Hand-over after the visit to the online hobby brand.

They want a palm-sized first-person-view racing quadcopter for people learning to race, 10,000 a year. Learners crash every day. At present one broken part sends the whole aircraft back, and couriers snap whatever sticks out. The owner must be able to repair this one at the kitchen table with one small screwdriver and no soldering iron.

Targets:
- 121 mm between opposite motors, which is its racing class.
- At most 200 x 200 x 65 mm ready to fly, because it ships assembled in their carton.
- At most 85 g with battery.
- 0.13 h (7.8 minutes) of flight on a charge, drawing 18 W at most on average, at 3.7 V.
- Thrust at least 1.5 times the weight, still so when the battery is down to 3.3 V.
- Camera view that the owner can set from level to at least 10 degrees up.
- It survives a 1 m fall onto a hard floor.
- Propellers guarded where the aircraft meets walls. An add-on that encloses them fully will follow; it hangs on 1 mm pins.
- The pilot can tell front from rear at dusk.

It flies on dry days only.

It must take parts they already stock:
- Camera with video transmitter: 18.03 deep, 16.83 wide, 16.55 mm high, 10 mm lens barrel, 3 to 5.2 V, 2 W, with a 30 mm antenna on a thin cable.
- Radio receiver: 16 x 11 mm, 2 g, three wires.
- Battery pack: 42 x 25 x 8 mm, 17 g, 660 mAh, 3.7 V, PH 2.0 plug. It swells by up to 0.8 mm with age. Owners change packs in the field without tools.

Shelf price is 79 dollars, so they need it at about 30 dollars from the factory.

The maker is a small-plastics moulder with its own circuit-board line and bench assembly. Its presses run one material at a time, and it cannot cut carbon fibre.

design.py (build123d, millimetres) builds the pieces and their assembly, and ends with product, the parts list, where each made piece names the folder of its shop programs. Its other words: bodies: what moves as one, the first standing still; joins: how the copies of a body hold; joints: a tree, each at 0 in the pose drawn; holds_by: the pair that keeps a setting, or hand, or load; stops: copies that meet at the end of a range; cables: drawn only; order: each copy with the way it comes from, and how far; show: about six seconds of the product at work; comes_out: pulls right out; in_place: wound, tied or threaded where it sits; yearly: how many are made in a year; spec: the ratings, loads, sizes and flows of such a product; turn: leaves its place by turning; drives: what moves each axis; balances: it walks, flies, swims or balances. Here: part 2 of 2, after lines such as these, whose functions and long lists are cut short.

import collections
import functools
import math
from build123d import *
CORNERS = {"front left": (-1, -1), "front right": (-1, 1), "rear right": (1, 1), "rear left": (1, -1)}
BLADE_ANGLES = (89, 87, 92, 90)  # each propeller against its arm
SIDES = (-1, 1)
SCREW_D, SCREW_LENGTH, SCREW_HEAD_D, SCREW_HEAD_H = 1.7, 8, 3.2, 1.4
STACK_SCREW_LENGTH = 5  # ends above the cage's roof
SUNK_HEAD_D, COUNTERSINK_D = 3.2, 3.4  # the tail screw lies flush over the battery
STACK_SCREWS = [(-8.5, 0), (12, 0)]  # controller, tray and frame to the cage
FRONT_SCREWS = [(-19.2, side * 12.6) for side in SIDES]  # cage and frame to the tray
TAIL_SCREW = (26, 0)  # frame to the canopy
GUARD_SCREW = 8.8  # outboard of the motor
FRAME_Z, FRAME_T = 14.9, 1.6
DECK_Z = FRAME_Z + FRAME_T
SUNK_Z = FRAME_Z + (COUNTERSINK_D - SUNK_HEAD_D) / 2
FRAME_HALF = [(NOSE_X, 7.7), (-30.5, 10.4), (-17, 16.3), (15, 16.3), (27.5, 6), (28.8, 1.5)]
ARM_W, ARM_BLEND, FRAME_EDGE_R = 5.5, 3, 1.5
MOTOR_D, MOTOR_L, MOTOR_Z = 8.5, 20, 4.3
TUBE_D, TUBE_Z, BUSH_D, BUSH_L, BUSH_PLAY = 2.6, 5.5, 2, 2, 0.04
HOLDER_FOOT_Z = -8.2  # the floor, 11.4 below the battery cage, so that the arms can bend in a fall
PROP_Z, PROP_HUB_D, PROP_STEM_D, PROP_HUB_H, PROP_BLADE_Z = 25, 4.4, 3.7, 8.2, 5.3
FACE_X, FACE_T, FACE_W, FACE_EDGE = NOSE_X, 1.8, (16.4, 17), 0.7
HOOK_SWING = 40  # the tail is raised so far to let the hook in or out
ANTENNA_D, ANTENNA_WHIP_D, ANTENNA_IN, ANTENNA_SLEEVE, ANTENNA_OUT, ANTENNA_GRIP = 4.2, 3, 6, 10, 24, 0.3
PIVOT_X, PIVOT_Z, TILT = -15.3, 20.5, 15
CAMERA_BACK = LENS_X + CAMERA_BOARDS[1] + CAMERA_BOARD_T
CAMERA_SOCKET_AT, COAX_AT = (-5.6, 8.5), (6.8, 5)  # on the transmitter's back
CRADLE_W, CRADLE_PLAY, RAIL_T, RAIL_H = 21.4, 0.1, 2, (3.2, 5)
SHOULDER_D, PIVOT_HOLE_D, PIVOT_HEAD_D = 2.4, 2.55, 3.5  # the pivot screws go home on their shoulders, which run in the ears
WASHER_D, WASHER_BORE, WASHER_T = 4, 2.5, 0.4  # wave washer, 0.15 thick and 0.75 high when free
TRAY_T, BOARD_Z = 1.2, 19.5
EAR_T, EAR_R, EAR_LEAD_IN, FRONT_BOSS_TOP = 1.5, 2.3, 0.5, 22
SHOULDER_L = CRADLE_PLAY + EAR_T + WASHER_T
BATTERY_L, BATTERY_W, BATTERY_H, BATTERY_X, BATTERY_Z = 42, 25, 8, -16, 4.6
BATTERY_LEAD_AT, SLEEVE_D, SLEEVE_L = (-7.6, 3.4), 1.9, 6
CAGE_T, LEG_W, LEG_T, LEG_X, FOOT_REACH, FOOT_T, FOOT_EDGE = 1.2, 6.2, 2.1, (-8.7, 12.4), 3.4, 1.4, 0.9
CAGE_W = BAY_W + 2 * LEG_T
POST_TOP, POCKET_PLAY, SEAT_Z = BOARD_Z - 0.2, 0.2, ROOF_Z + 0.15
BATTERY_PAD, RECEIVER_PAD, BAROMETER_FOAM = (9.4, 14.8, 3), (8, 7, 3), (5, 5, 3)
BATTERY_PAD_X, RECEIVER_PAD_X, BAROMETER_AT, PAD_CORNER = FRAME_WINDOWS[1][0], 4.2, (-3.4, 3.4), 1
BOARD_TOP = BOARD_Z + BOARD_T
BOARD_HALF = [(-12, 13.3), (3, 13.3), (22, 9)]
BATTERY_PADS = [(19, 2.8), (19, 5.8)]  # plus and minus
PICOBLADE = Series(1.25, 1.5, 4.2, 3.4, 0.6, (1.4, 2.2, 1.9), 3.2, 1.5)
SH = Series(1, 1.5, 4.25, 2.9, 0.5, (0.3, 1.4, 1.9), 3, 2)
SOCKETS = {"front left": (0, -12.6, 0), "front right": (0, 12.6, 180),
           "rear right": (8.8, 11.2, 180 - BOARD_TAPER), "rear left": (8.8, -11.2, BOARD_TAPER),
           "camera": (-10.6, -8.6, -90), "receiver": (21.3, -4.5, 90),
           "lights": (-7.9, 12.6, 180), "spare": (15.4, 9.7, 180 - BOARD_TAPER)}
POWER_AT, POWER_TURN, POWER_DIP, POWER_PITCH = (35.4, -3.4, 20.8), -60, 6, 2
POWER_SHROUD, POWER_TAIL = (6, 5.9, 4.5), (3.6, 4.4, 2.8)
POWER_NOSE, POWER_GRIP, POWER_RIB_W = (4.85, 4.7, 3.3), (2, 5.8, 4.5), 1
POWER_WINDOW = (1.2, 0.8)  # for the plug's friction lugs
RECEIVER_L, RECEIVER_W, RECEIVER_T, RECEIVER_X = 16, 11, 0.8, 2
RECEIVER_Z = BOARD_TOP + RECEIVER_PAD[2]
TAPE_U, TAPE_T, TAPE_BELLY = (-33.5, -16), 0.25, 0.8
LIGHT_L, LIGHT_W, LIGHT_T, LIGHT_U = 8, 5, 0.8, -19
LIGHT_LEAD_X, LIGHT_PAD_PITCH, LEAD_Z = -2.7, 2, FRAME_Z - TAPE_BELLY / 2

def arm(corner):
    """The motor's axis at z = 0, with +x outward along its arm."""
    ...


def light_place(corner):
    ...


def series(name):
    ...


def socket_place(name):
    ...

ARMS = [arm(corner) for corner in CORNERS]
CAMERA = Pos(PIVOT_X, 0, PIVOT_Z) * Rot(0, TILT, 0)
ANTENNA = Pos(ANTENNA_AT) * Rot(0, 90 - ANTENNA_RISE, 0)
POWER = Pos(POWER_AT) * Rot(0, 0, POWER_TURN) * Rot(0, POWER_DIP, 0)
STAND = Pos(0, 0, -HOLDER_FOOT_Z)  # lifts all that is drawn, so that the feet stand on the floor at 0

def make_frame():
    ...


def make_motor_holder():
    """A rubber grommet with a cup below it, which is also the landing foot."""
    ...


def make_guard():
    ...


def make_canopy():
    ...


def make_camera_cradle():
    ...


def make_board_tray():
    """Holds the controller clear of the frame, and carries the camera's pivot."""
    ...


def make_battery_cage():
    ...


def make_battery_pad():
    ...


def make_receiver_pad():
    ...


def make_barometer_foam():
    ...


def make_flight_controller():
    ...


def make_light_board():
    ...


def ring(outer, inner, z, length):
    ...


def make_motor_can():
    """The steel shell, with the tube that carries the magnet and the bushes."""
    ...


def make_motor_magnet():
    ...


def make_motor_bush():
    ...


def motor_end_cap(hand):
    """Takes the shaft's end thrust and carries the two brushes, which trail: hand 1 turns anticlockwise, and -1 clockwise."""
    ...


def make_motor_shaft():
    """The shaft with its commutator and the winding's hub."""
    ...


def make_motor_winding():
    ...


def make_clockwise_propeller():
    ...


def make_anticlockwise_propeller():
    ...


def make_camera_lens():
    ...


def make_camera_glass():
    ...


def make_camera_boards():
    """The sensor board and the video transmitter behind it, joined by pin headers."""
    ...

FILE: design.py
def make_video_antenna():
    with BuildPart() as antenna:
        with BuildSketch(Plane.XZ) as section:
            Polygon((0, -ANTENNA_IN), (ANTENNA_D / 2, -ANTENNA_IN), (ANTENNA_D / 2, ANTENNA_SLEEVE - 1), (ANTENNA_WHIP_D / 2, ANTENNA_SLEEVE + 0.6),
                    (ANTENNA_WHIP_D / 2, ANTENNA_OUT), (0, ANTENNA_OUT), align=None)
            fillet([v for v in section.vertices() if v.X > 0], 0.5)
        revolve(axis=Axis.Z)
    return antenna.part


def make_receiver():
    with BuildPart() as receiver:
        with BuildSketch():
            RectangleRounded(RECEIVER_L, RECEIVER_W, 1)
        extrude(amount=RECEIVER_T)
        with BuildSketch(Plane.XY.offset(RECEIVER_T)):
            with Locations((-3.5, 0), (2.5, 1.5)):
                Rectangle(4, 4)
            with Locations((2.5, -3)):
                Rectangle(3.2, 2.5)
        extrude(amount=1)
    return receiver.part


def make_battery():
    with BuildPart() as battery:
        Box(BATTERY_L, BATTERY_W, BATTERY_H, align=(Align.MIN, Align.CENTER, Align.MIN))
        fillet(battery.edges(), 1.2)
    return battery.part


def socket_width(pins, kind):
    return (pins - 1) * kind.pitch + 2 * kind.end


def socket(pins, kind=PICOBLADE):
    """The mouth lies in y = 0 and faces -y; a slot in the roof keys the plug."""
    width = socket_width(pins, kind)
    with BuildPart() as body:
        Box(width, kind.length, kind.height, align=(Align.CENTER, Align.MIN, Align.MIN))
        with Locations(*[(side * (width + kind.tab[0]) / 2, 0.5) for side in SIDES]):
            Box(*kind.tab, align=(Align.CENTER, Align.MIN, Align.MIN))
        with Locations((0, 0, kind.wall)):
            Box(width - 2 * kind.wall, kind.inside, kind.height - 2 * kind.wall, align=(Align.CENTER, Align.MIN, Align.MIN), mode=Mode.SUBTRACT)
            Box(1.2, kind.inside - 1.4, kind.height, align=(Align.CENTER, Align.MIN, Align.MIN), mode=Mode.SUBTRACT)
    return body.part


def plug(pins, kind=PICOBLADE):
    width = socket_width(pins, kind)
    with BuildPart() as body:
        with Locations((0, 0, kind.wall)):
            Box(width - 2 * kind.wall + 0.03, kind.inside, kind.height - 2 * kind.wall + 0.03, align=(Align.CENTER, Align.MIN, Align.MIN))
            Box(1, kind.inside - 1.5, kind.height - kind.wall, align=(Align.CENTER, Align.MIN, Align.MIN))
        with Locations((0, 0, 0.3)):
            Box(width - 0.2, kind.outside, kind.height - 0.3, align=(Align.CENTER, Align.MAX, Align.MIN))
    return body.part


def make_power_socket():
    """On the controller's lead; its mouth faces +x, and a slot in its floor takes the plug's rib."""
    with BuildPart() as body:
        Box(*POWER_SHROUD, align=(Align.MIN, Align.CENTER, Align.CENTER))
        fillet(body.edges().filter_by(Axis.X), 0.6)
        chamfer(body.faces().sort_by(Axis.X)[0].edges(), 0.5)
        Box(*POWER_TAIL, align=(Align.MAX, Align.CENTER, Align.CENTER))
        with Locations((POWER_SHROUD[0], 0, 0)):
            Box(*POWER_NOSE, align=(Align.MAX, Align.CENTER, Align.CENTER), mode=Mode.SUBTRACT)
            Box(POWER_NOSE[0], POWER_RIB_W + 0.2, POWER_SHROUD[2], align=(Align.MAX, Align.CENTER, Align.MAX), mode=Mode.SUBTRACT)
        with Locations((POWER_SHROUD[0] - 2, 0, 0)):
            Box(POWER_WINDOW[0], POWER_SHROUD[1], POWER_WINDOW[1], mode=Mode.SUBTRACT)
    return body.part


def make_power_plug():
    """On the battery's lead; its rib lets it in one way up only."""
    with BuildPart() as body:
        with Locations((POWER_SHROUD[0], 0, 0)):
            Box(POWER_NOSE[0], POWER_NOSE[1] + 0.03, POWER_NOSE[2] + 0.03, align=(Align.MAX, Align.CENTER, Align.CENTER))
            Box(POWER_NOSE[0] - 0.3, POWER_RIB_W, POWER_GRIP[2] / 2, align=(Align.MAX, Align.CENTER, Align.MAX))
            Box(*POWER_GRIP, align=(Align.MIN, Align.CENTER, Align.CENTER))
    return body.part


def make_arm_tape():
    """Wound round the arm and the motor leads under it."""
    half, belly = ARM_W / 2, FRAME_Z - TAPE_BELLY
    with BuildPart() as tape:
        with BuildSketch(Plane.YZ.offset(TAPE_U[0])):
            with BuildSketch(mode=Mode.PRIVATE) as inside:
                Polygon((-half + 0.6, belly), (half - 0.6, belly), (half, FRAME_Z), (half, DECK_Z), (-half, DECK_Z), (-half, FRAME_Z), align=None)
            add(inside.sketch)
            offset(amount=TAPE_T)
            add(inside.sketch, mode=Mode.SUBTRACT)
        extrude(amount=TAPE_U[1] - TAPE_U[0])
    return tape.part


def make_pivot_washer():
    """The friction spring of the camera's pivot, drawn flat at its fitted height"""
    return ring(WASHER_D, WASHER_BORE, 0, WASHER_T)


def screw(length, head, top):
    """A pointed tapping screw with a cross recess; head is its outline from the shank up to the rim of its top face."""
    with BuildPart() as body:
        with BuildSketch(Plane.XZ) as section:
            Polygon((0, -length), (0.15, -length), (SCREW_D / 2, 1.36 - length), *head, (0, top), align=None)
            if top:
                fillet(section.vertices().group_by(Axis.Y)[-1].sort_by(Axis.X)[-1], 0.6)
        revolve(axis=Axis.Z)
        with BuildSketch(Plane.XY.offset(top)):
            Rectangle(1.8, 0.45)
            Rectangle(0.45, 1.8)
        extrude(amount=-0.75 if top else -0.55, mode=Mode.SUBTRACT)
    return body.part


def make_screw(length=SCREW_LENGTH):
    return screw(length, [(SCREW_D / 2, 0), (SCREW_HEAD_D / 2, 0), (SCREW_HEAD_D / 2, SCREW_HEAD_H)], SCREW_HEAD_H)


def make_canopy_screw():
    return screw(SCREW_LENGTH, [(SCREW_D / 2, (SCREW_D - SUNK_HEAD_D) / 2), (SUNK_HEAD_D / 2, 0)], 0)


def make_pivot_screw():
    return screw(SCREW_LENGTH, [(SCREW_D / 2, -SHOULDER_L), (SHOULDER_D / 2, -SHOULDER_L), (SHOULDER_D / 2, 0), (PIVOT_HEAD_D / 2, 0), (PIVOT_HEAD_D / 2, SCREW_HEAD_H)], SCREW_HEAD_H)


if __name__ == "__main__":
    holder, guard, tape, light = make_motor_holder(), make_guard(), make_arm_tape(), make_light_board()
    long_screw, short_screw, pivot_screw = make_screw(), make_screw(STACK_SCREW_LENGTH), make_pivot_screw()
    can, magnet, bush, shaft, winding = make_motor_can(), make_motor_magnet(), make_motor_bush(), make_motor_shaft(), make_motor_winding()
    clockwise_cap, anticlockwise_cap = motor_end_cap(-1), motor_end_cap(1)
    clockwise, anticlockwise = make_clockwise_propeller(), make_anticlockwise_propeller()
    socket_2, plug_2, washer = socket(2), plug(2), make_pivot_washer()
    pivots = [STAND * Pos(PIVOT_X, side * (CRADLE_W / 2 + CRADLE_PLAY + EAR_T), PIVOT_Z) * Rot(-90 * side, 0, 0) for side in SIDES]
    motors = [STAND * place * Pos(0, 0, MOTOR_Z) for place in ARMS]
    props = [STAND * place * Pos(0, 0, PROP_Z) * Rot(0, 0, angle) for place, angle in zip(ARMS, BLADE_ANGLES)]
    lights = [STAND * light_place(corner) for corner in CORNERS]
    assembly = Compound(children=[
        STAND * Pos(0, 0, FRAME_Z) * make_frame(),  # Frame-1
        *[STAND * place * holder for place in ARMS],  # Motor holder
        *[STAND * place * guard for place in ARMS],  # Guard
        STAND * make_canopy(),  # Canopy-1
        STAND * make_board_tray(),  # Board tray-1
        STAND * make_battery_cage(),  # Battery cage-1
        STAND * CAMERA * make_camera_cradle(),  # Camera cradle-1
        STAND * Pos(0, 0, BOARD_Z) * make_flight_controller(),  # Flight controller-1
        *[place * light for place in lights[:2]],  # Front light board
        *[place * light for place in lights[2:]],  # Rear light board
        STAND * Pos(BATTERY_PAD_X, 0, FRAME_Z - BATTERY_PAD[2]) * make_battery_pad(),  # Battery pad-1
        STAND * Pos(RECEIVER_PAD_X, 0, BOARD_TOP) * make_receiver_pad(),  # Receiver pad-1
        STAND * Pos(*BAROMETER_AT, BOARD_TOP) * make_barometer_foam(),  # Barometer foam-1
        *[place * can for place in motors[0::2]],  # Clockwise motor can
        *[place * magnet for place in motors[0::2]],  # Clockwise motor magnet
        *[place * Pos(0, 0, z) * bush for place in motors[0::2] for z in (TUBE_Z, MOTOR_L - BUSH_L)],  # Clockwise motor bush
        *[place * clockwise_cap for place in motors[0::2]],  # Clockwise motor end cap
        *[place * shaft for place in motors[0::2]],  # Clockwise motor shaft
        *[place * winding for place in motors[0::2]],  # Clockwise motor winding
        *[place * can for place in motors[1::2]],  # Anticlockwise motor can
        *[place * magnet for place in motors[1::2]],  # Anticlockwise motor magnet
        *[place * Pos(0, 0, z) * bush for place in motors[1::2] for z in (TUBE_Z, MOTOR_L - BUSH_L)],  # Anticlockwise motor bush
        *[place * anticlockwise_cap for place in motors[1::2]],  # Anticlockwise motor end cap
        *[place * shaft for place in motors[1::2]],  # Anticlockwise motor shaft
        *[place * winding for place in motors[1::2]],  # Anticlockwise motor winding
        props[0] * clockwise,  # Front left propeller-1
        props[1] * anticlockwise,  # Front right propeller-1
        props[2] * clockwise,  # Rear right propeller-1
        props[3] * anticlockwise,  # Rear left propeller-1
        STAND * CAMERA * make_camera_lens(),  # Camera lens-1
        STAND * CAMERA * make_camera_glass(),  # Camera glass-1
        STAND * CAMERA * make_camera_boards(),  # Camera boards-1
        STAND * socket_place("transmitter") * socket(2, SH),  # Camera socket-1
        STAND * socket_place("transmitter") * plug(2, SH),  # Camera plug-1
        STAND * ANTENNA * make_video_antenna(),  # Video antenna-1
        STAND * Pos(RECEIVER_X, 0, RECEIVER_Z) * make_receiver(),  # Receiver-1
        STAND * Pos(BATTERY_X, 0, BATTERY_Z) * make_battery(),  # Battery-1
        *[STAND * socket_place(name) * socket_2 for name in (*CORNERS, "camera")],  # Socket
        *[STAND * socket_place(name) * plug_2 for name in (*CORNERS, "camera")],  # Plug
        STAND * socket_place("receiver") * socket(3),  # Receiver socket-1
        STAND * socket_place("receiver") * plug(3),  # Receiver plug-1
        STAND * socket_place("lights") * socket(4, SH),  # Light socket-1
        STAND * socket_place("lights") * plug(4, SH),  # Light plug-1
        STAND * socket_place("spare") * socket(2, SH),  # Spare socket-1
        STAND * POWER * make_power_socket(),  # Power socket-1
        STAND * POWER * make_power_plug(),  # Power plug-1
        *[STAND * place * tape for place in ARMS],  # Arm tape
        *[STAND * place * Pos(GUARD_SCREW, 0, DECK_Z) * long_screw for place in ARMS],  # Guard screw
        *[STAND * Pos(x, y, BOARD_TOP) * short_screw for x, y in STACK_SCREWS],  # Stack screw
        *[STAND * Pos(x, y, SEAT_Z) * Rot(180, 0, 0) * long_screw for x, y in FRONT_SCREWS],  # Cage screw
        STAND * Pos(*TAIL_SCREW, SUNK_Z) * Rot(180, 0, 0) * make_canopy_screw(),  # Canopy screw-1
        *[place * washer for place in pivots],  # Pivot washer
        *[place * Pos(0, 0, WASHER_T) * pivot_screw for place in pivots],  # Pivot screw
    ])


def lead(d, finish, corners, bodies=("airframe", "airframe")):
    """A wire through its corners, each bent to 3.3 diameters; bodies: those of its first and last end."""
    corners = [Vector(c) for c in corners]
    ways = [(b - a).normalized() for a, b in zip(corners, corners[1:])]
    through = [(bodies[0], corners[0], ways[0])]
    for corner, before, after in zip(corners[1:], ways, ways[1:]):
        cut = 3.3 * d * math.tan(math.radians(before.get_angle(after)) / 2)
        through += [("airframe", corner - before * cut, before), ("airframe", corner + after * cut, after)]
    through.append((bodies[1], corners[-1], ways[-1]))
    return {"d": d, "finish": finish + " plastic", "through": [[body, [round(v, 2) for v in STAND.position + at], [round(v, 3) for v in way]] for body, at, way in through]}


def on(place, x, y, z):
    return (place * Pos(x, y, z)).position


def pin(name, across, out=0):
    """Where a wire leaves a plug, or a point straight out from there."""
    kind = series(name)
    return on(socket_place(name), across * kind.pitch, -kind.outside - out, kind.height / 2)


def motor_lead(corner, pole):
    """From its plug, with plus on pin 2, under the arm, through the guard's channel and in at the holder's notch."""
    # It goes round the frame's edge, so that a motor comes out with its plug on
    (sx, sy), place = CORNERS[corner], arm(corner)
    lane = -sy * pole  # 1 is the rearward wire at the plug
    if sx < 0:
        loop = [(5.2, 16.6 - 0.35 * lane, 21.8), (5.2, 16.2 - 0.35 * lane, 17.2), (-4.5, 14.4 - 0.35 * lane, 17), (-9.5 - 0.2 * lane, 17 - 0.3 * lane, 17.1), (-11.2 - 0.2 * lane, 18.2 - 0.3 * lane, 14.3)]
    else:
        loop = [(7.4 + 0.35 * lane, 16.8, 18.4), (9.2 + 0.35 * lane, 17.3, 14.4)]
    v = 0.32 * sy * lane * (1 if sx < 0 else -1)
    under = [(TAPE_U[0] - 0.5, v, LEAD_Z), (-6.7, v, LEAD_Z), (-6.2, v, 2.2), (-1.5, v, 2.2), (0.5, 4 * v, MOTOR_Z)]
    colours = ("blue", "red") if sx == sy else ("black", "white")
    return lead(0.6, colours[pole > 0], [pin(corner, pole / 2), pin(corner, pole / 2, 2.6 - 0.3 * lane), *[(x, sy * y, z) for x, y, z in loop], *[on(place, *spot) for spot in under]])


def light_lead(corner, pole):
    """From the lights' plug, where each contact takes a left and a right wire, to the light's pad of the same pole."""
    # The left wires cross ahead of the controller, and all go round the frame's edge and on under it
    (sx, sy), light = CORNERS[corner], light_place(corner)
    start = pin("lights", -sx * (1 + pole / 2)) + (0, 0, 0.2 * sy)
    edge_x, edge_y = start.X + 1.2, sy * (FRAME_HALF[2][1] + 1.5)
    if sy > 0:
        down = [(start.X, edge_y, start.Z)]
    else:
        lane_x, lane_z = BOARD_HALF[0][0] - 0.3 + 0.22 * sx * pole, DECK_Z + TRAY_T + 0.5 + 0.22 * sx
        down = [start + (0, 1.8, 0), (start.X, start.Y + 1.8, lane_z), (lane_x, 11, lane_z), (lane_x, -12.5, lane_z), (edge_x, edge_y, lane_z)]
    under = [(edge_x, edge_y, 13.4)]
    if sx > 0:
        under += [(x, sy * (CAGE_W / 2 + 0.6), 13.6 + 0.22 * pole) for x in (-1, 9)]
    side = pole * LIGHT_PAD_PITCH / 2
    arm_root = on(light, TAPE_U[0] - 1 - LIGHT_U, side, 0.5)
    return lead(0.4, ("black", "red")[pole > 0], [start, *down, *under, arm_root, on(light, -LIGHT_L / 2 - 2, side, LIGHT_T + 0.3), on(light, LIGHT_LEAD_X, side, LIGHT_T + 0.2)])


def battery_way(pole):
    (y, z), end, out = BATTERY_LEAD_AT, BATTERY_X + BATTERY_L, POWER_SHROUD[0] + POWER_GRIP[0]
    return [Vector(end, y, BATTERY_Z + z + 0.8 * pole), Vector(40.5 - 0.4 * pole, -17.6 - 0.4 * pole, 11.2 + 0.6 * pole),
            on(POWER, out + 5.6, -0.7 * pole, -0.6), on(POWER, out, -POWER_PITCH / 2 * pole, 0)]


def battery_lead(pole):
    return lead(1.3, ("black", "red")[pole > 0], battery_way(pole), ("battery", "airframe"))


def battery_sleeve():
    """Shrink sleeve on the red lead, where it leaves the pouch."""
    start, toward = battery_way(1)[:2]
    return lead(SLEEVE_D, "red", [start, start + (toward - start).normalized() * SLEEVE_L], ("battery", "battery"))


def power_lead(pole):
    x, y = BATTERY_PADS[pole < 0]
    return lead(1.3, ("black", "red")[pole > 0], [on(POWER, -POWER_TAIL[0], -POWER_PITCH / 2 * pole, 0), on(POWER, -POWER_TAIL[0] - 5.4 + 1.1 * pole, -POWER_PITCH / 2 * pole, 0.8), (x, y, 26.6), (x, y, BOARD_TOP)])


def camera_lead(pole):
    """Plugged at both ends, so that the camera comes off at its own plug; bowed, with slack for the tilt"""
    y, top = SOCKETS["camera"][1] - 1.2 - 0.3 * pole, pin("transmitter", pole / 2, 2.6)
    return lead(0.5, ("black", "red")[pole > 0], [pin("camera", pole / 2), pin("camera", pole / 2, 2), (-14.1, y, 26.4), (-5.5, y + 1, 27.5), (-6.5, top.Y, 33), top, pin("transmitter", pole / 2)], ("airframe", "camera"))


def antenna_lead():
    """80 long, in a loop under the dome: the canopy is held clear while the antenna is pushed in, and lies beside the craft for service"""
    loop = [(-4, 7.5, 30.5), (13, 5, 30.2), (13, -4.5, 30.2), (-2, -4, 32), (-6.5, 4.4, 33.4), (-13, 5.5, 35.2)]
    return lead(0.8, "black", [on(CAMERA, CAMERA_BACK, *COAX_AT), on(CAMERA, CAMERA_BACK + 5, *COAX_AT), *loop, on(ANTENNA, 0, 0, -ANTENNA_IN - 5.5), on(ANTENNA, 0, 0, -ANTENNA_IN)], ("camera", "airframe"))


def receiver_lead(k, colour):
    y, top = SOCKETS["receiver"][1] + k * PICOBLADE.pitch, RECEIVER_Z + RECEIVER_T
    return lead(0.5, colour, [pin("receiver", k), pin("receiver", k, 1.9), (24.7, y + 0.4, 25.9), (19, y + 1, 25.9), (RECEIVER_X + RECEIVER_L / 2 - 1.2, y + 0.8, top + 0.1)])


def copies(name, count=4):
    return [f"{name}-{k + 1}" for k in range(count)]


def bought(name, finish, material, grams):
    return {"bought": name, "finish": finish, "material": material, "grams": grams}


HANDS = {"Clockwise": "red and blue", "Anticlockwise": "white and black"}  # the colours of their leads
MOTORS = {hand: f"coreless motor 8520, {hand.lower()}, {leads} leads, 3.7 V 2.5 A, 40000 rpm unloaded" for hand, leads in HANDS.items()}
MOTOR_PIECES = {"can": ("chrome", "steel", 1.7), "magnet": ("nickel", "neodymium", 2.1), "bush": ("bronze", "sintered bronze", 0.03),
                "end cap": ("white plastic", "PA6", 0.1), "shaft": ("steel", "steel", 0.25), "winding": ("copper", "copper", 0.8)}
CAMERA_UNIT = "FPV camera with 5.8 GHz video transmitter, 3 to 5.2 V 2 W"
SCREW = f"TAPPING {SCREW_D}x{SCREW_LENGTH}"
SCREW_PITCH = -0.765  # cuts its own thread
ROTORS = [f"{corner} rotor" for corner in CORNERS]
PROPELLERS = [f"{corner.capitalize()} propeller-1" for corner in CORNERS]
LIGHTS = copies("Front light board", 2) + copies("Rear light board", 2)
SPINS = [-sx * sy for sx, sy in CORNERS.values()]  # 1 is anticlockwise from above
CANS, MAGNETS, END_CAPS, SHAFTS, WINDINGS = ([f"{hand} motor {part}-{k}" for k in (1, 2) for hand in HANDS] for part in ("can", "magnet", "end cap", "shaft", "winding"))
BUSHES = [[f"{hand} motor bush-{k + n}" for n in (1, 2)] for k in (0, 2) for hand in HANDS]
MOTOR_PARTS = [[*parts, *bushes] for *parts, bushes in zip(CANS, MAGNETS, END_CAPS, SHAFTS, WINDINGS, BUSHES)]
CAMERA_PARTS = ["Camera lens-1", "Camera glass-1", "Camera boards-1", "Camera socket-1"]
PLUGS = dict(zip((*CORNERS, "camera", "receiver", "lights", "transmitter"), (*copies("Plug", 5), "Receiver plug-1", "Light plug-1", "Camera plug-1")))
BOARD_SOCKETS = [*copies("Socket", 5), "Receiver socket-1", "Light socket-1", "Spare socket-1"]


def thread(start):
    return [{"male": True, "d": SCREW_D, "pitch": SCREW_PITCH, "from": [0, 0, start], "to": [0, 0, -SCREW_LENGTH]}]


def plug_in(name):
    return {"put": [PLUGS[name]], "from": way(socket_place(name), (0, -1, 0)), "travel": 4}


def way(place, direction):
    return [round(v, 4) for v in on(place, *direction) - place.position]


def throttle(turns):
    return {rotor: 360 * turns * spin for rotor, spin in zip(ROTORS, SPINS)}


product = {
    "name": "Brushed FPV quadcopter, 121 mm",
    "yearly": 10000,
    "pieces": {
        # An arm of woven glass-epoxy bears 25 N at its motor and stores as much of a crash as one of carbon, 0.15 J.
        "Frame": {"folder": "frame", "material": "FR4", "finish": "#1d1d20 plastic"},
        "Motor holder": {"folder": "motor_holder", "material": "TPE", "finish": "black rubber"},
        "Guard": {"folder": "guard", "material": "PC", "finish": "black plastic"},
        "Canopy": {"folder": "canopy", "material": "ABS", "finish": "#2b2b38 plastic"},
        "Board tray": {"folder": "board_tray", "material": "ABS", "finish": "#24242e plastic"},
        "Battery cage": {"folder": "battery_cage", "material": "ABS", "finish": "#24242e plastic"},
        "Camera cradle": {"folder": "camera_cradle", "material": "ABS", "finish": "#24242e plastic"},
        "Flight controller": {"folder": "flight_controller", "material": "FR4", "finish": "black plastic"},
        "Front light board": {"folder": "front_light_board", "material": "FR4", "finish": "green plastic"},
        "Rear light board": {"folder": "rear_light_board", "material": "FR4", "finish": "green plastic"},
        "Battery pad": {"folder": "battery_pad", "material": "foam", "finish": "black foam"},
        "Receiver pad": {"folder": "receiver_pad", "material": "foam", "finish": "black foam"},
        "Barometer foam": {"folder": "barometer_foam", "material": "foam", "finish": "black foam"},
        **{f"{hand} motor {part}": bought(motor, *sizes) for hand, motor in MOTORS.items() for part, sizes in MOTOR_PIECES.items()},
        "Front left propeller": bought("propeller 65 mm, two blades, 1 mm bore, clockwise, orange", "#fb9230 plastic", "PC", 0.45),
        "Front right propeller": bought("propeller 65 mm, two blades, 1 mm bore, anticlockwise, orange", "#fb9230 plastic", "PC", 0.45),
        "Rear right propeller": bought("propeller 65 mm, two blades, 1 mm bore, clockwise, clear", "clear", "PC", 0.45),
        "Rear left propeller": bought("propeller 65 mm, two blades, 1 mm bore, anticlockwise, clear", "clear", "PC", 0.45),
        "Camera lens": bought(CAMERA_UNIT, "#3a3836 plastic", "PC", 1.6),
        "Camera glass": bought(CAMERA_UNIT, "chrome", "glass", 0.1),
        "Camera boards": bought(CAMERA_UNIT, "#1c201c plastic", "glass-epoxy", 2.25),
        "Camera socket": bought(CAMERA_UNIT, "#eadfc8 plastic", "PA6", 0.05),
        "Camera plug": bought("JST SH plug SHR-02V-S, 2 pins", "white plastic", "PA6", 0.03),
        "Video antenna": bought("sleeve dipole antenna 5.8 GHz, in a soft sleeve", "black rubber", "TPE", 0.4),
        "Receiver": bought("radio receiver module 2.4 GHz, 8 channels, serial bus, 3 to 6 V", "#1c201c plastic", "glass-epoxy", 2),
        "Battery": bought("protected lithium polymer battery 802540, 1S 3.7 V 660 mAh 25C", "#e4e5e8 plastic", "aluminium laminate", 17),
        "Socket": bought("PicoBlade socket 53261-0271, 2 pins", "#eadfc8 plastic", "PA6", 0.1),
        "Plug": bought("PicoBlade plug 51021-0200, 2 pins", "white plastic", "PA6", 0.05),
        "Receiver socket": bought("PicoBlade socket 53261-0371, 3 pins", "#eadfc8 plastic", "PA6", 0.12),
        "Receiver plug": bought("PicoBlade plug 51021-0300, 3 pins", "white plastic", "PA6", 0.06),
        "Light socket": bought("JST SH socket SM04B-SRSS-TB, 4 pins", "#eadfc8 plastic", "PA6", 0.08),
        "Light plug": bought("JST SH plug SHR-04V-S, 4 pins", "white plastic", "PA6", 0.05),
        "Spare socket": bought("JST SH socket SM02B-SRSS-TB, 2 pins", "#eadfc8 plastic", "PA6", 0.05),
        "Power socket": bought("PH 2.0 in-line socket, 2 solid gold-plated pins", "white plastic", "PA6", 0.3),
        "Power plug": bought("PH 2.0 plug PHR-2, 2 pins", "white plastic", "PA6", 0.15),
        "Arm tape": bought("cloth harness tape, self-adhesive", "black fabric", "fabric", 0.08),
        "Guard screw": {"bought": SCREW, "finish": "blackened steel"},
        "Stack screw": {"bought": f"TAPPING {SCREW_D}x{STACK_SCREW_LENGTH}"},
        "Cage screw": {"bought": SCREW, "finish": "blackened steel"},
        "Canopy screw": {**bought("countersunk tapping screw 1.7 x 8, cross recess", "blackened steel", "steel", 0.14), "threads": thread((SCREW_D - SUNK_HEAD_D) / 2)},
        "Pivot washer": bought("wave spring washer 2.5 x 4 x 0.15", "blackened steel", "spring steel", 0.01),
        "Pivot screw": {**bought("shoulder tapping screw 1.7 x 8, shoulder 2.4 x 2, cross recess", "zinc steel", "steel", 0.24), "threads": thread(-SHOULDER_L)},
    },
    "bodies": {
        "airframe": ["Frame-1"],
        **{rotor: parts for rotor, *parts in zip(ROTORS, SHAFTS, WINDINGS, PROPELLERS)},
        "camera": ["Camera cradle-1", *CAMERA_PARTS, "Camera plug-1", *copies("Pivot washer", 2), *copies("Pivot screw", 2)],
        "battery": ["Battery-1"],  # its plug stays with the airframe as long as it is plugged in
    },
    "joins": [
        *[[holder, "Frame-1", "snap"] for holder in copies("Motor holder")],
        *[[can, holder, "press"] for can, holder in zip(CANS, copies("Motor holder"))],
        *[[prop, shaft, "press"] for prop, shaft in zip(PROPELLERS, SHAFTS)],
        *[[guard, "Frame-1", "snap"] for guard in copies("Guard")],
        *[[tape, "Frame-1", "glue"] for tape in copies("Arm tape")],
        *[[light, tape, "glue"] for light, tape in zip(LIGHTS, copies("Arm tape"))],  # double-sided tape
        *[[name, "Flight controller-1", "solder"] for name in BOARD_SOCKETS],
        # The plugs are held by their friction locks and contacts and pull out by hand
        *[[name, seat, "press"] for name, seat in zip(PLUGS.values(), (*BOARD_SOCKETS[:-1], "Camera socket-1"))],
        ["Power plug-1", "Power socket-1", "press"],
        ["Camera lens-1", "Camera cradle-1", "snap"],
        ["Video antenna-1", "Canopy-1", "press"],
        ["Barometer foam-1", "Flight controller-1", "glue"],  # open-cell, stuck by its rim so that the sensor breathes
        ["Receiver pad-1", "Flight controller-1", "glue"],
        ["Receiver-1", "Receiver pad-1", "glue"],
        ["Battery pad-1", "Battery cage-1", "glue"],
    ],
    "joints": [
        *[{"name": rotor, "type": "hinge", "on": "airframe", "moves": rotor, "at": list(on(STAND * place, 0, 0, MOTOR_Z + MOTOR_L)), "axis": [0, 0, 1]} for rotor, place in zip(ROTORS, ARMS)],
        {"name": "camera tilt", "type": "hinge", "on": "airframe", "moves": "camera", "at": [PIVOT_X, 0, PIVOT_Z - HOLDER_FOOT_Z], "axis": [0, 1, 0], "range": [-TILT, 0], "holds_by": ["Pivot washer-1", "Board tray-1"]},
        {"name": "battery slide", "type": "slide", "on": "airframe", "moves": "battery", "at": [BATTERY_X, 0, BATTERY_Z - HOLDER_FOOT_Z], "axis": [1, 0, 0], "range": [0, LEG_X[1] + LEG_W - BATTERY_X],
         "comes_out": True, "holds_by": ["Battery pad-1", "Battery-1"]},
    ],
    "stops": [
        {"joint": "camera tilt", "at": -TILT, "between": ["Camera cradle-1", "Frame-1"]},
        {"joint": "camera tilt", "at": 0, "between": ["Camera cradle-1", "Canopy-1"]},
        {"joint": "battery slide", "at": 0, "between": ["Battery-1", "Battery cage-1"]},
    ],
    # A motor has 0.75 ohm and 0.86 mN m an ampere. With its propeller it hovers at 14,900 rpm, 1.17 mN m and 1.5 A, just under its steady rating.
    "drives": [{"joint": rotor, "by": [can, shaft], "rated": 0.0012, "peak": 0.004, "speed": 120000} for rotor, can, shaft in zip(ROTORS, CANS, SHAFTS)],
    "balances": True,
    # VBAT: the cell, 3.7 V (3.3 to 4.2), 16.5 A at most; 4.8 A in hover, 11 A in bursts of full throttle, 16 A for a moment if all four motors stall.
    #   PH plug and 22 AWG leads to J1, then the 15 A fuse F1. PH and PicoBlade run over their catalogue's 2 and 1 A, and stronger plugs must replace them before release.
    #   Motors: J2 to J5 with plus on pin 2, switched low-side by Q1 to Q4 (5 A) with flyback diodes D1 to D4 (2 A). Each hand is a motor of its own, wired to turn its way.
    #   Spare outlet: J9, through the 1 A fuse F3.
    # +5V: step-up converter U5 with L1 and D6 (2 A), straight from J1 through the 2 A fuse F2, 4.8 to 5.2 V, 0.55 A; it holds while the motors pull the cell down to 2.5 V.
    #   Camera and video transmitter, 0.4 A: J6. Receiver, 30 mA: J8, its serial bus through the inverter Q5 to PA10.
    #   Light boards, 5 mA each: J7, front pair through R13 and rear pair through R14, which hold a shorted lead to 33 mA; Q6 switches them.
    # +3V0: regulator U4 from +5V, 60 mA; processor U1, gyro and accelerometer U2, barometer U3, status lamp D5.
    # The processor reads VBAT through a divider, and flashes the lamp and all four lights when the cell is low.
    # There is no switch or stop button: the radio disarms the motors, and pulling the PH plug cuts them off.
    "cables": [
        *[motor_lead(corner, pole) for corner in CORNERS for pole in SIDES],
        *[light_lead(corner, pole) for corner in CORNERS for pole in SIDES],
        *[wire(pole) for wire in (battery_lead, power_lead, camera_lead) for pole in SIDES],
        *[receiver_lead(k, colour) for k, colour in zip((-1, 0, 1), ("black", "red", "white"))],
        battery_sleeve(),
        antenna_lead(),
        lead(0.4, "light grey", [(RECEIVER_X + RECEIVER_L / 2 - 0.5, -1.8, RECEIVER_Z + RECEIVER_T + 0.1), (23, -2.3, 24.8), (29, -3.2, 25), (44, -10.5, 25.2)]),
    ],
    "order": [
        {"put": ["Frame-1"]},
        {"put": copies("Motor holder"), "from": [0, 0, 1], "travel": 28},
        *[{"put": parts, "from": [0, 0, 1], "travel": 20} for parts in MOTOR_PARTS],
        {"group": "cage", "steps": [{"put": ["Battery cage-1"]}, {"put": ["Battery pad-1"], "from": [0, 0, -1], "travel": 15}]},
        {"put": ["@cage"], "from": [0, 0, -1], "travel": 20},
        {"put": ["Board tray-1"], "from": [0, 0, 1], "travel": 10},
        {"put": copies("Cage screw", 2), "from": [0, 0, -1], "travel": 20},
        {"group": "controller", "steps": [
            {"put": ["Flight controller-1"]},
            {"put": BOARD_SOCKETS, "from": [0, 0, 1], "travel": 5},
        ]},
        {"put": ["@controller"], "from": [0, 0, 1], "travel": 10},
        {"put": copies("Stack screw", 2), "from": [0, 0, 1], "travel": 15},
        {"put": ["Barometer foam-1", "Receiver pad-1"], "from": [0, 0, 1], "travel": 10},
        {"put": ["Receiver-1"], "from": [0, 0, 1], "travel": 10},
        *[plug_in(name) for name in (*CORNERS, "camera", "receiver")],  # the camera's lead is still free at its other end
        {"put": copies("Arm tape"), "in_place": "wound"},
        {"put": LIGHTS, "from": [0, 0, -1], "travel": 5},
        plug_in("lights"),
        {"group": "camera", "steps": [{"put": ["Camera cradle-1"]}, {"put": CAMERA_PARTS, "from": way(CAMERA, (0, 0, 1)), "travel": 20}]},
        {"put": ["@camera"], "from": [0, 0, 1], "travel": 20},
        *[{"put": [f"Pivot {part}-{k + 1}"], "from": [0, side, 0], "travel": 12} for k, side in enumerate(SIDES) for part in ("washer", "screw")],
        plug_in("transmitter"),
        # The antenna hangs on the camera's lead, and is pushed up through the hood from inside.
        {"group": "canopy", "steps": [{"put": ["Canopy-1"]}, {"put": ["Video antenna-1"], "from": way(ANTENNA, (0, 0, -1)), "travel": ANTENNA_OUT}]},
        {"put": ["@canopy"], "turn": {"at": [FACE_X, 0, DECK_Z - HOLDER_FOOT_Z], "axis": [0, 1, 0], "angle": -HOOK_SWING}, "path": [[0, 0, 3], [-12, 0, 20]]},
        {"put": ["Canopy screw-1"], "from": [0, 0, -1], "travel": 20},
        {"put": copies("Guard"), "from": [0, 0, -1], "travel": 40},
        {"put": copies("Guard screw"), "from": [0, 0, 1], "travel": 20},
        {"put": PROPELLERS, "from": [0, 0, 1], "travel": 10},
        {"put": ["Battery-1"], "from": [1, 0, 0], "travel": 48},
        {"put": ["Power socket-1"], "from": [1, 0, 0], "travel": 10},  # it comes on the controller's lead
        {"put": ["Power plug-1"], "from": way(POWER, (1, 0, 0)), "travel": 6},
    ],
    "show": [
        {"move": {"camera tilt": -TILT}, "seconds": 0.7},
        {"move": {"camera tilt": 0}, "seconds": 0.7},
        {"light": True, "seconds": 0.4},
        {"move": throttle(2), "seconds": 1.2},
        {"move": throttle(14), "seconds": 3, "steady": True},
    ],
    "spec": {"size": [172, 180, 64], "grams": 77.8, "volts": 3.7, "watts": 18, "run_hours": 0.13},
}
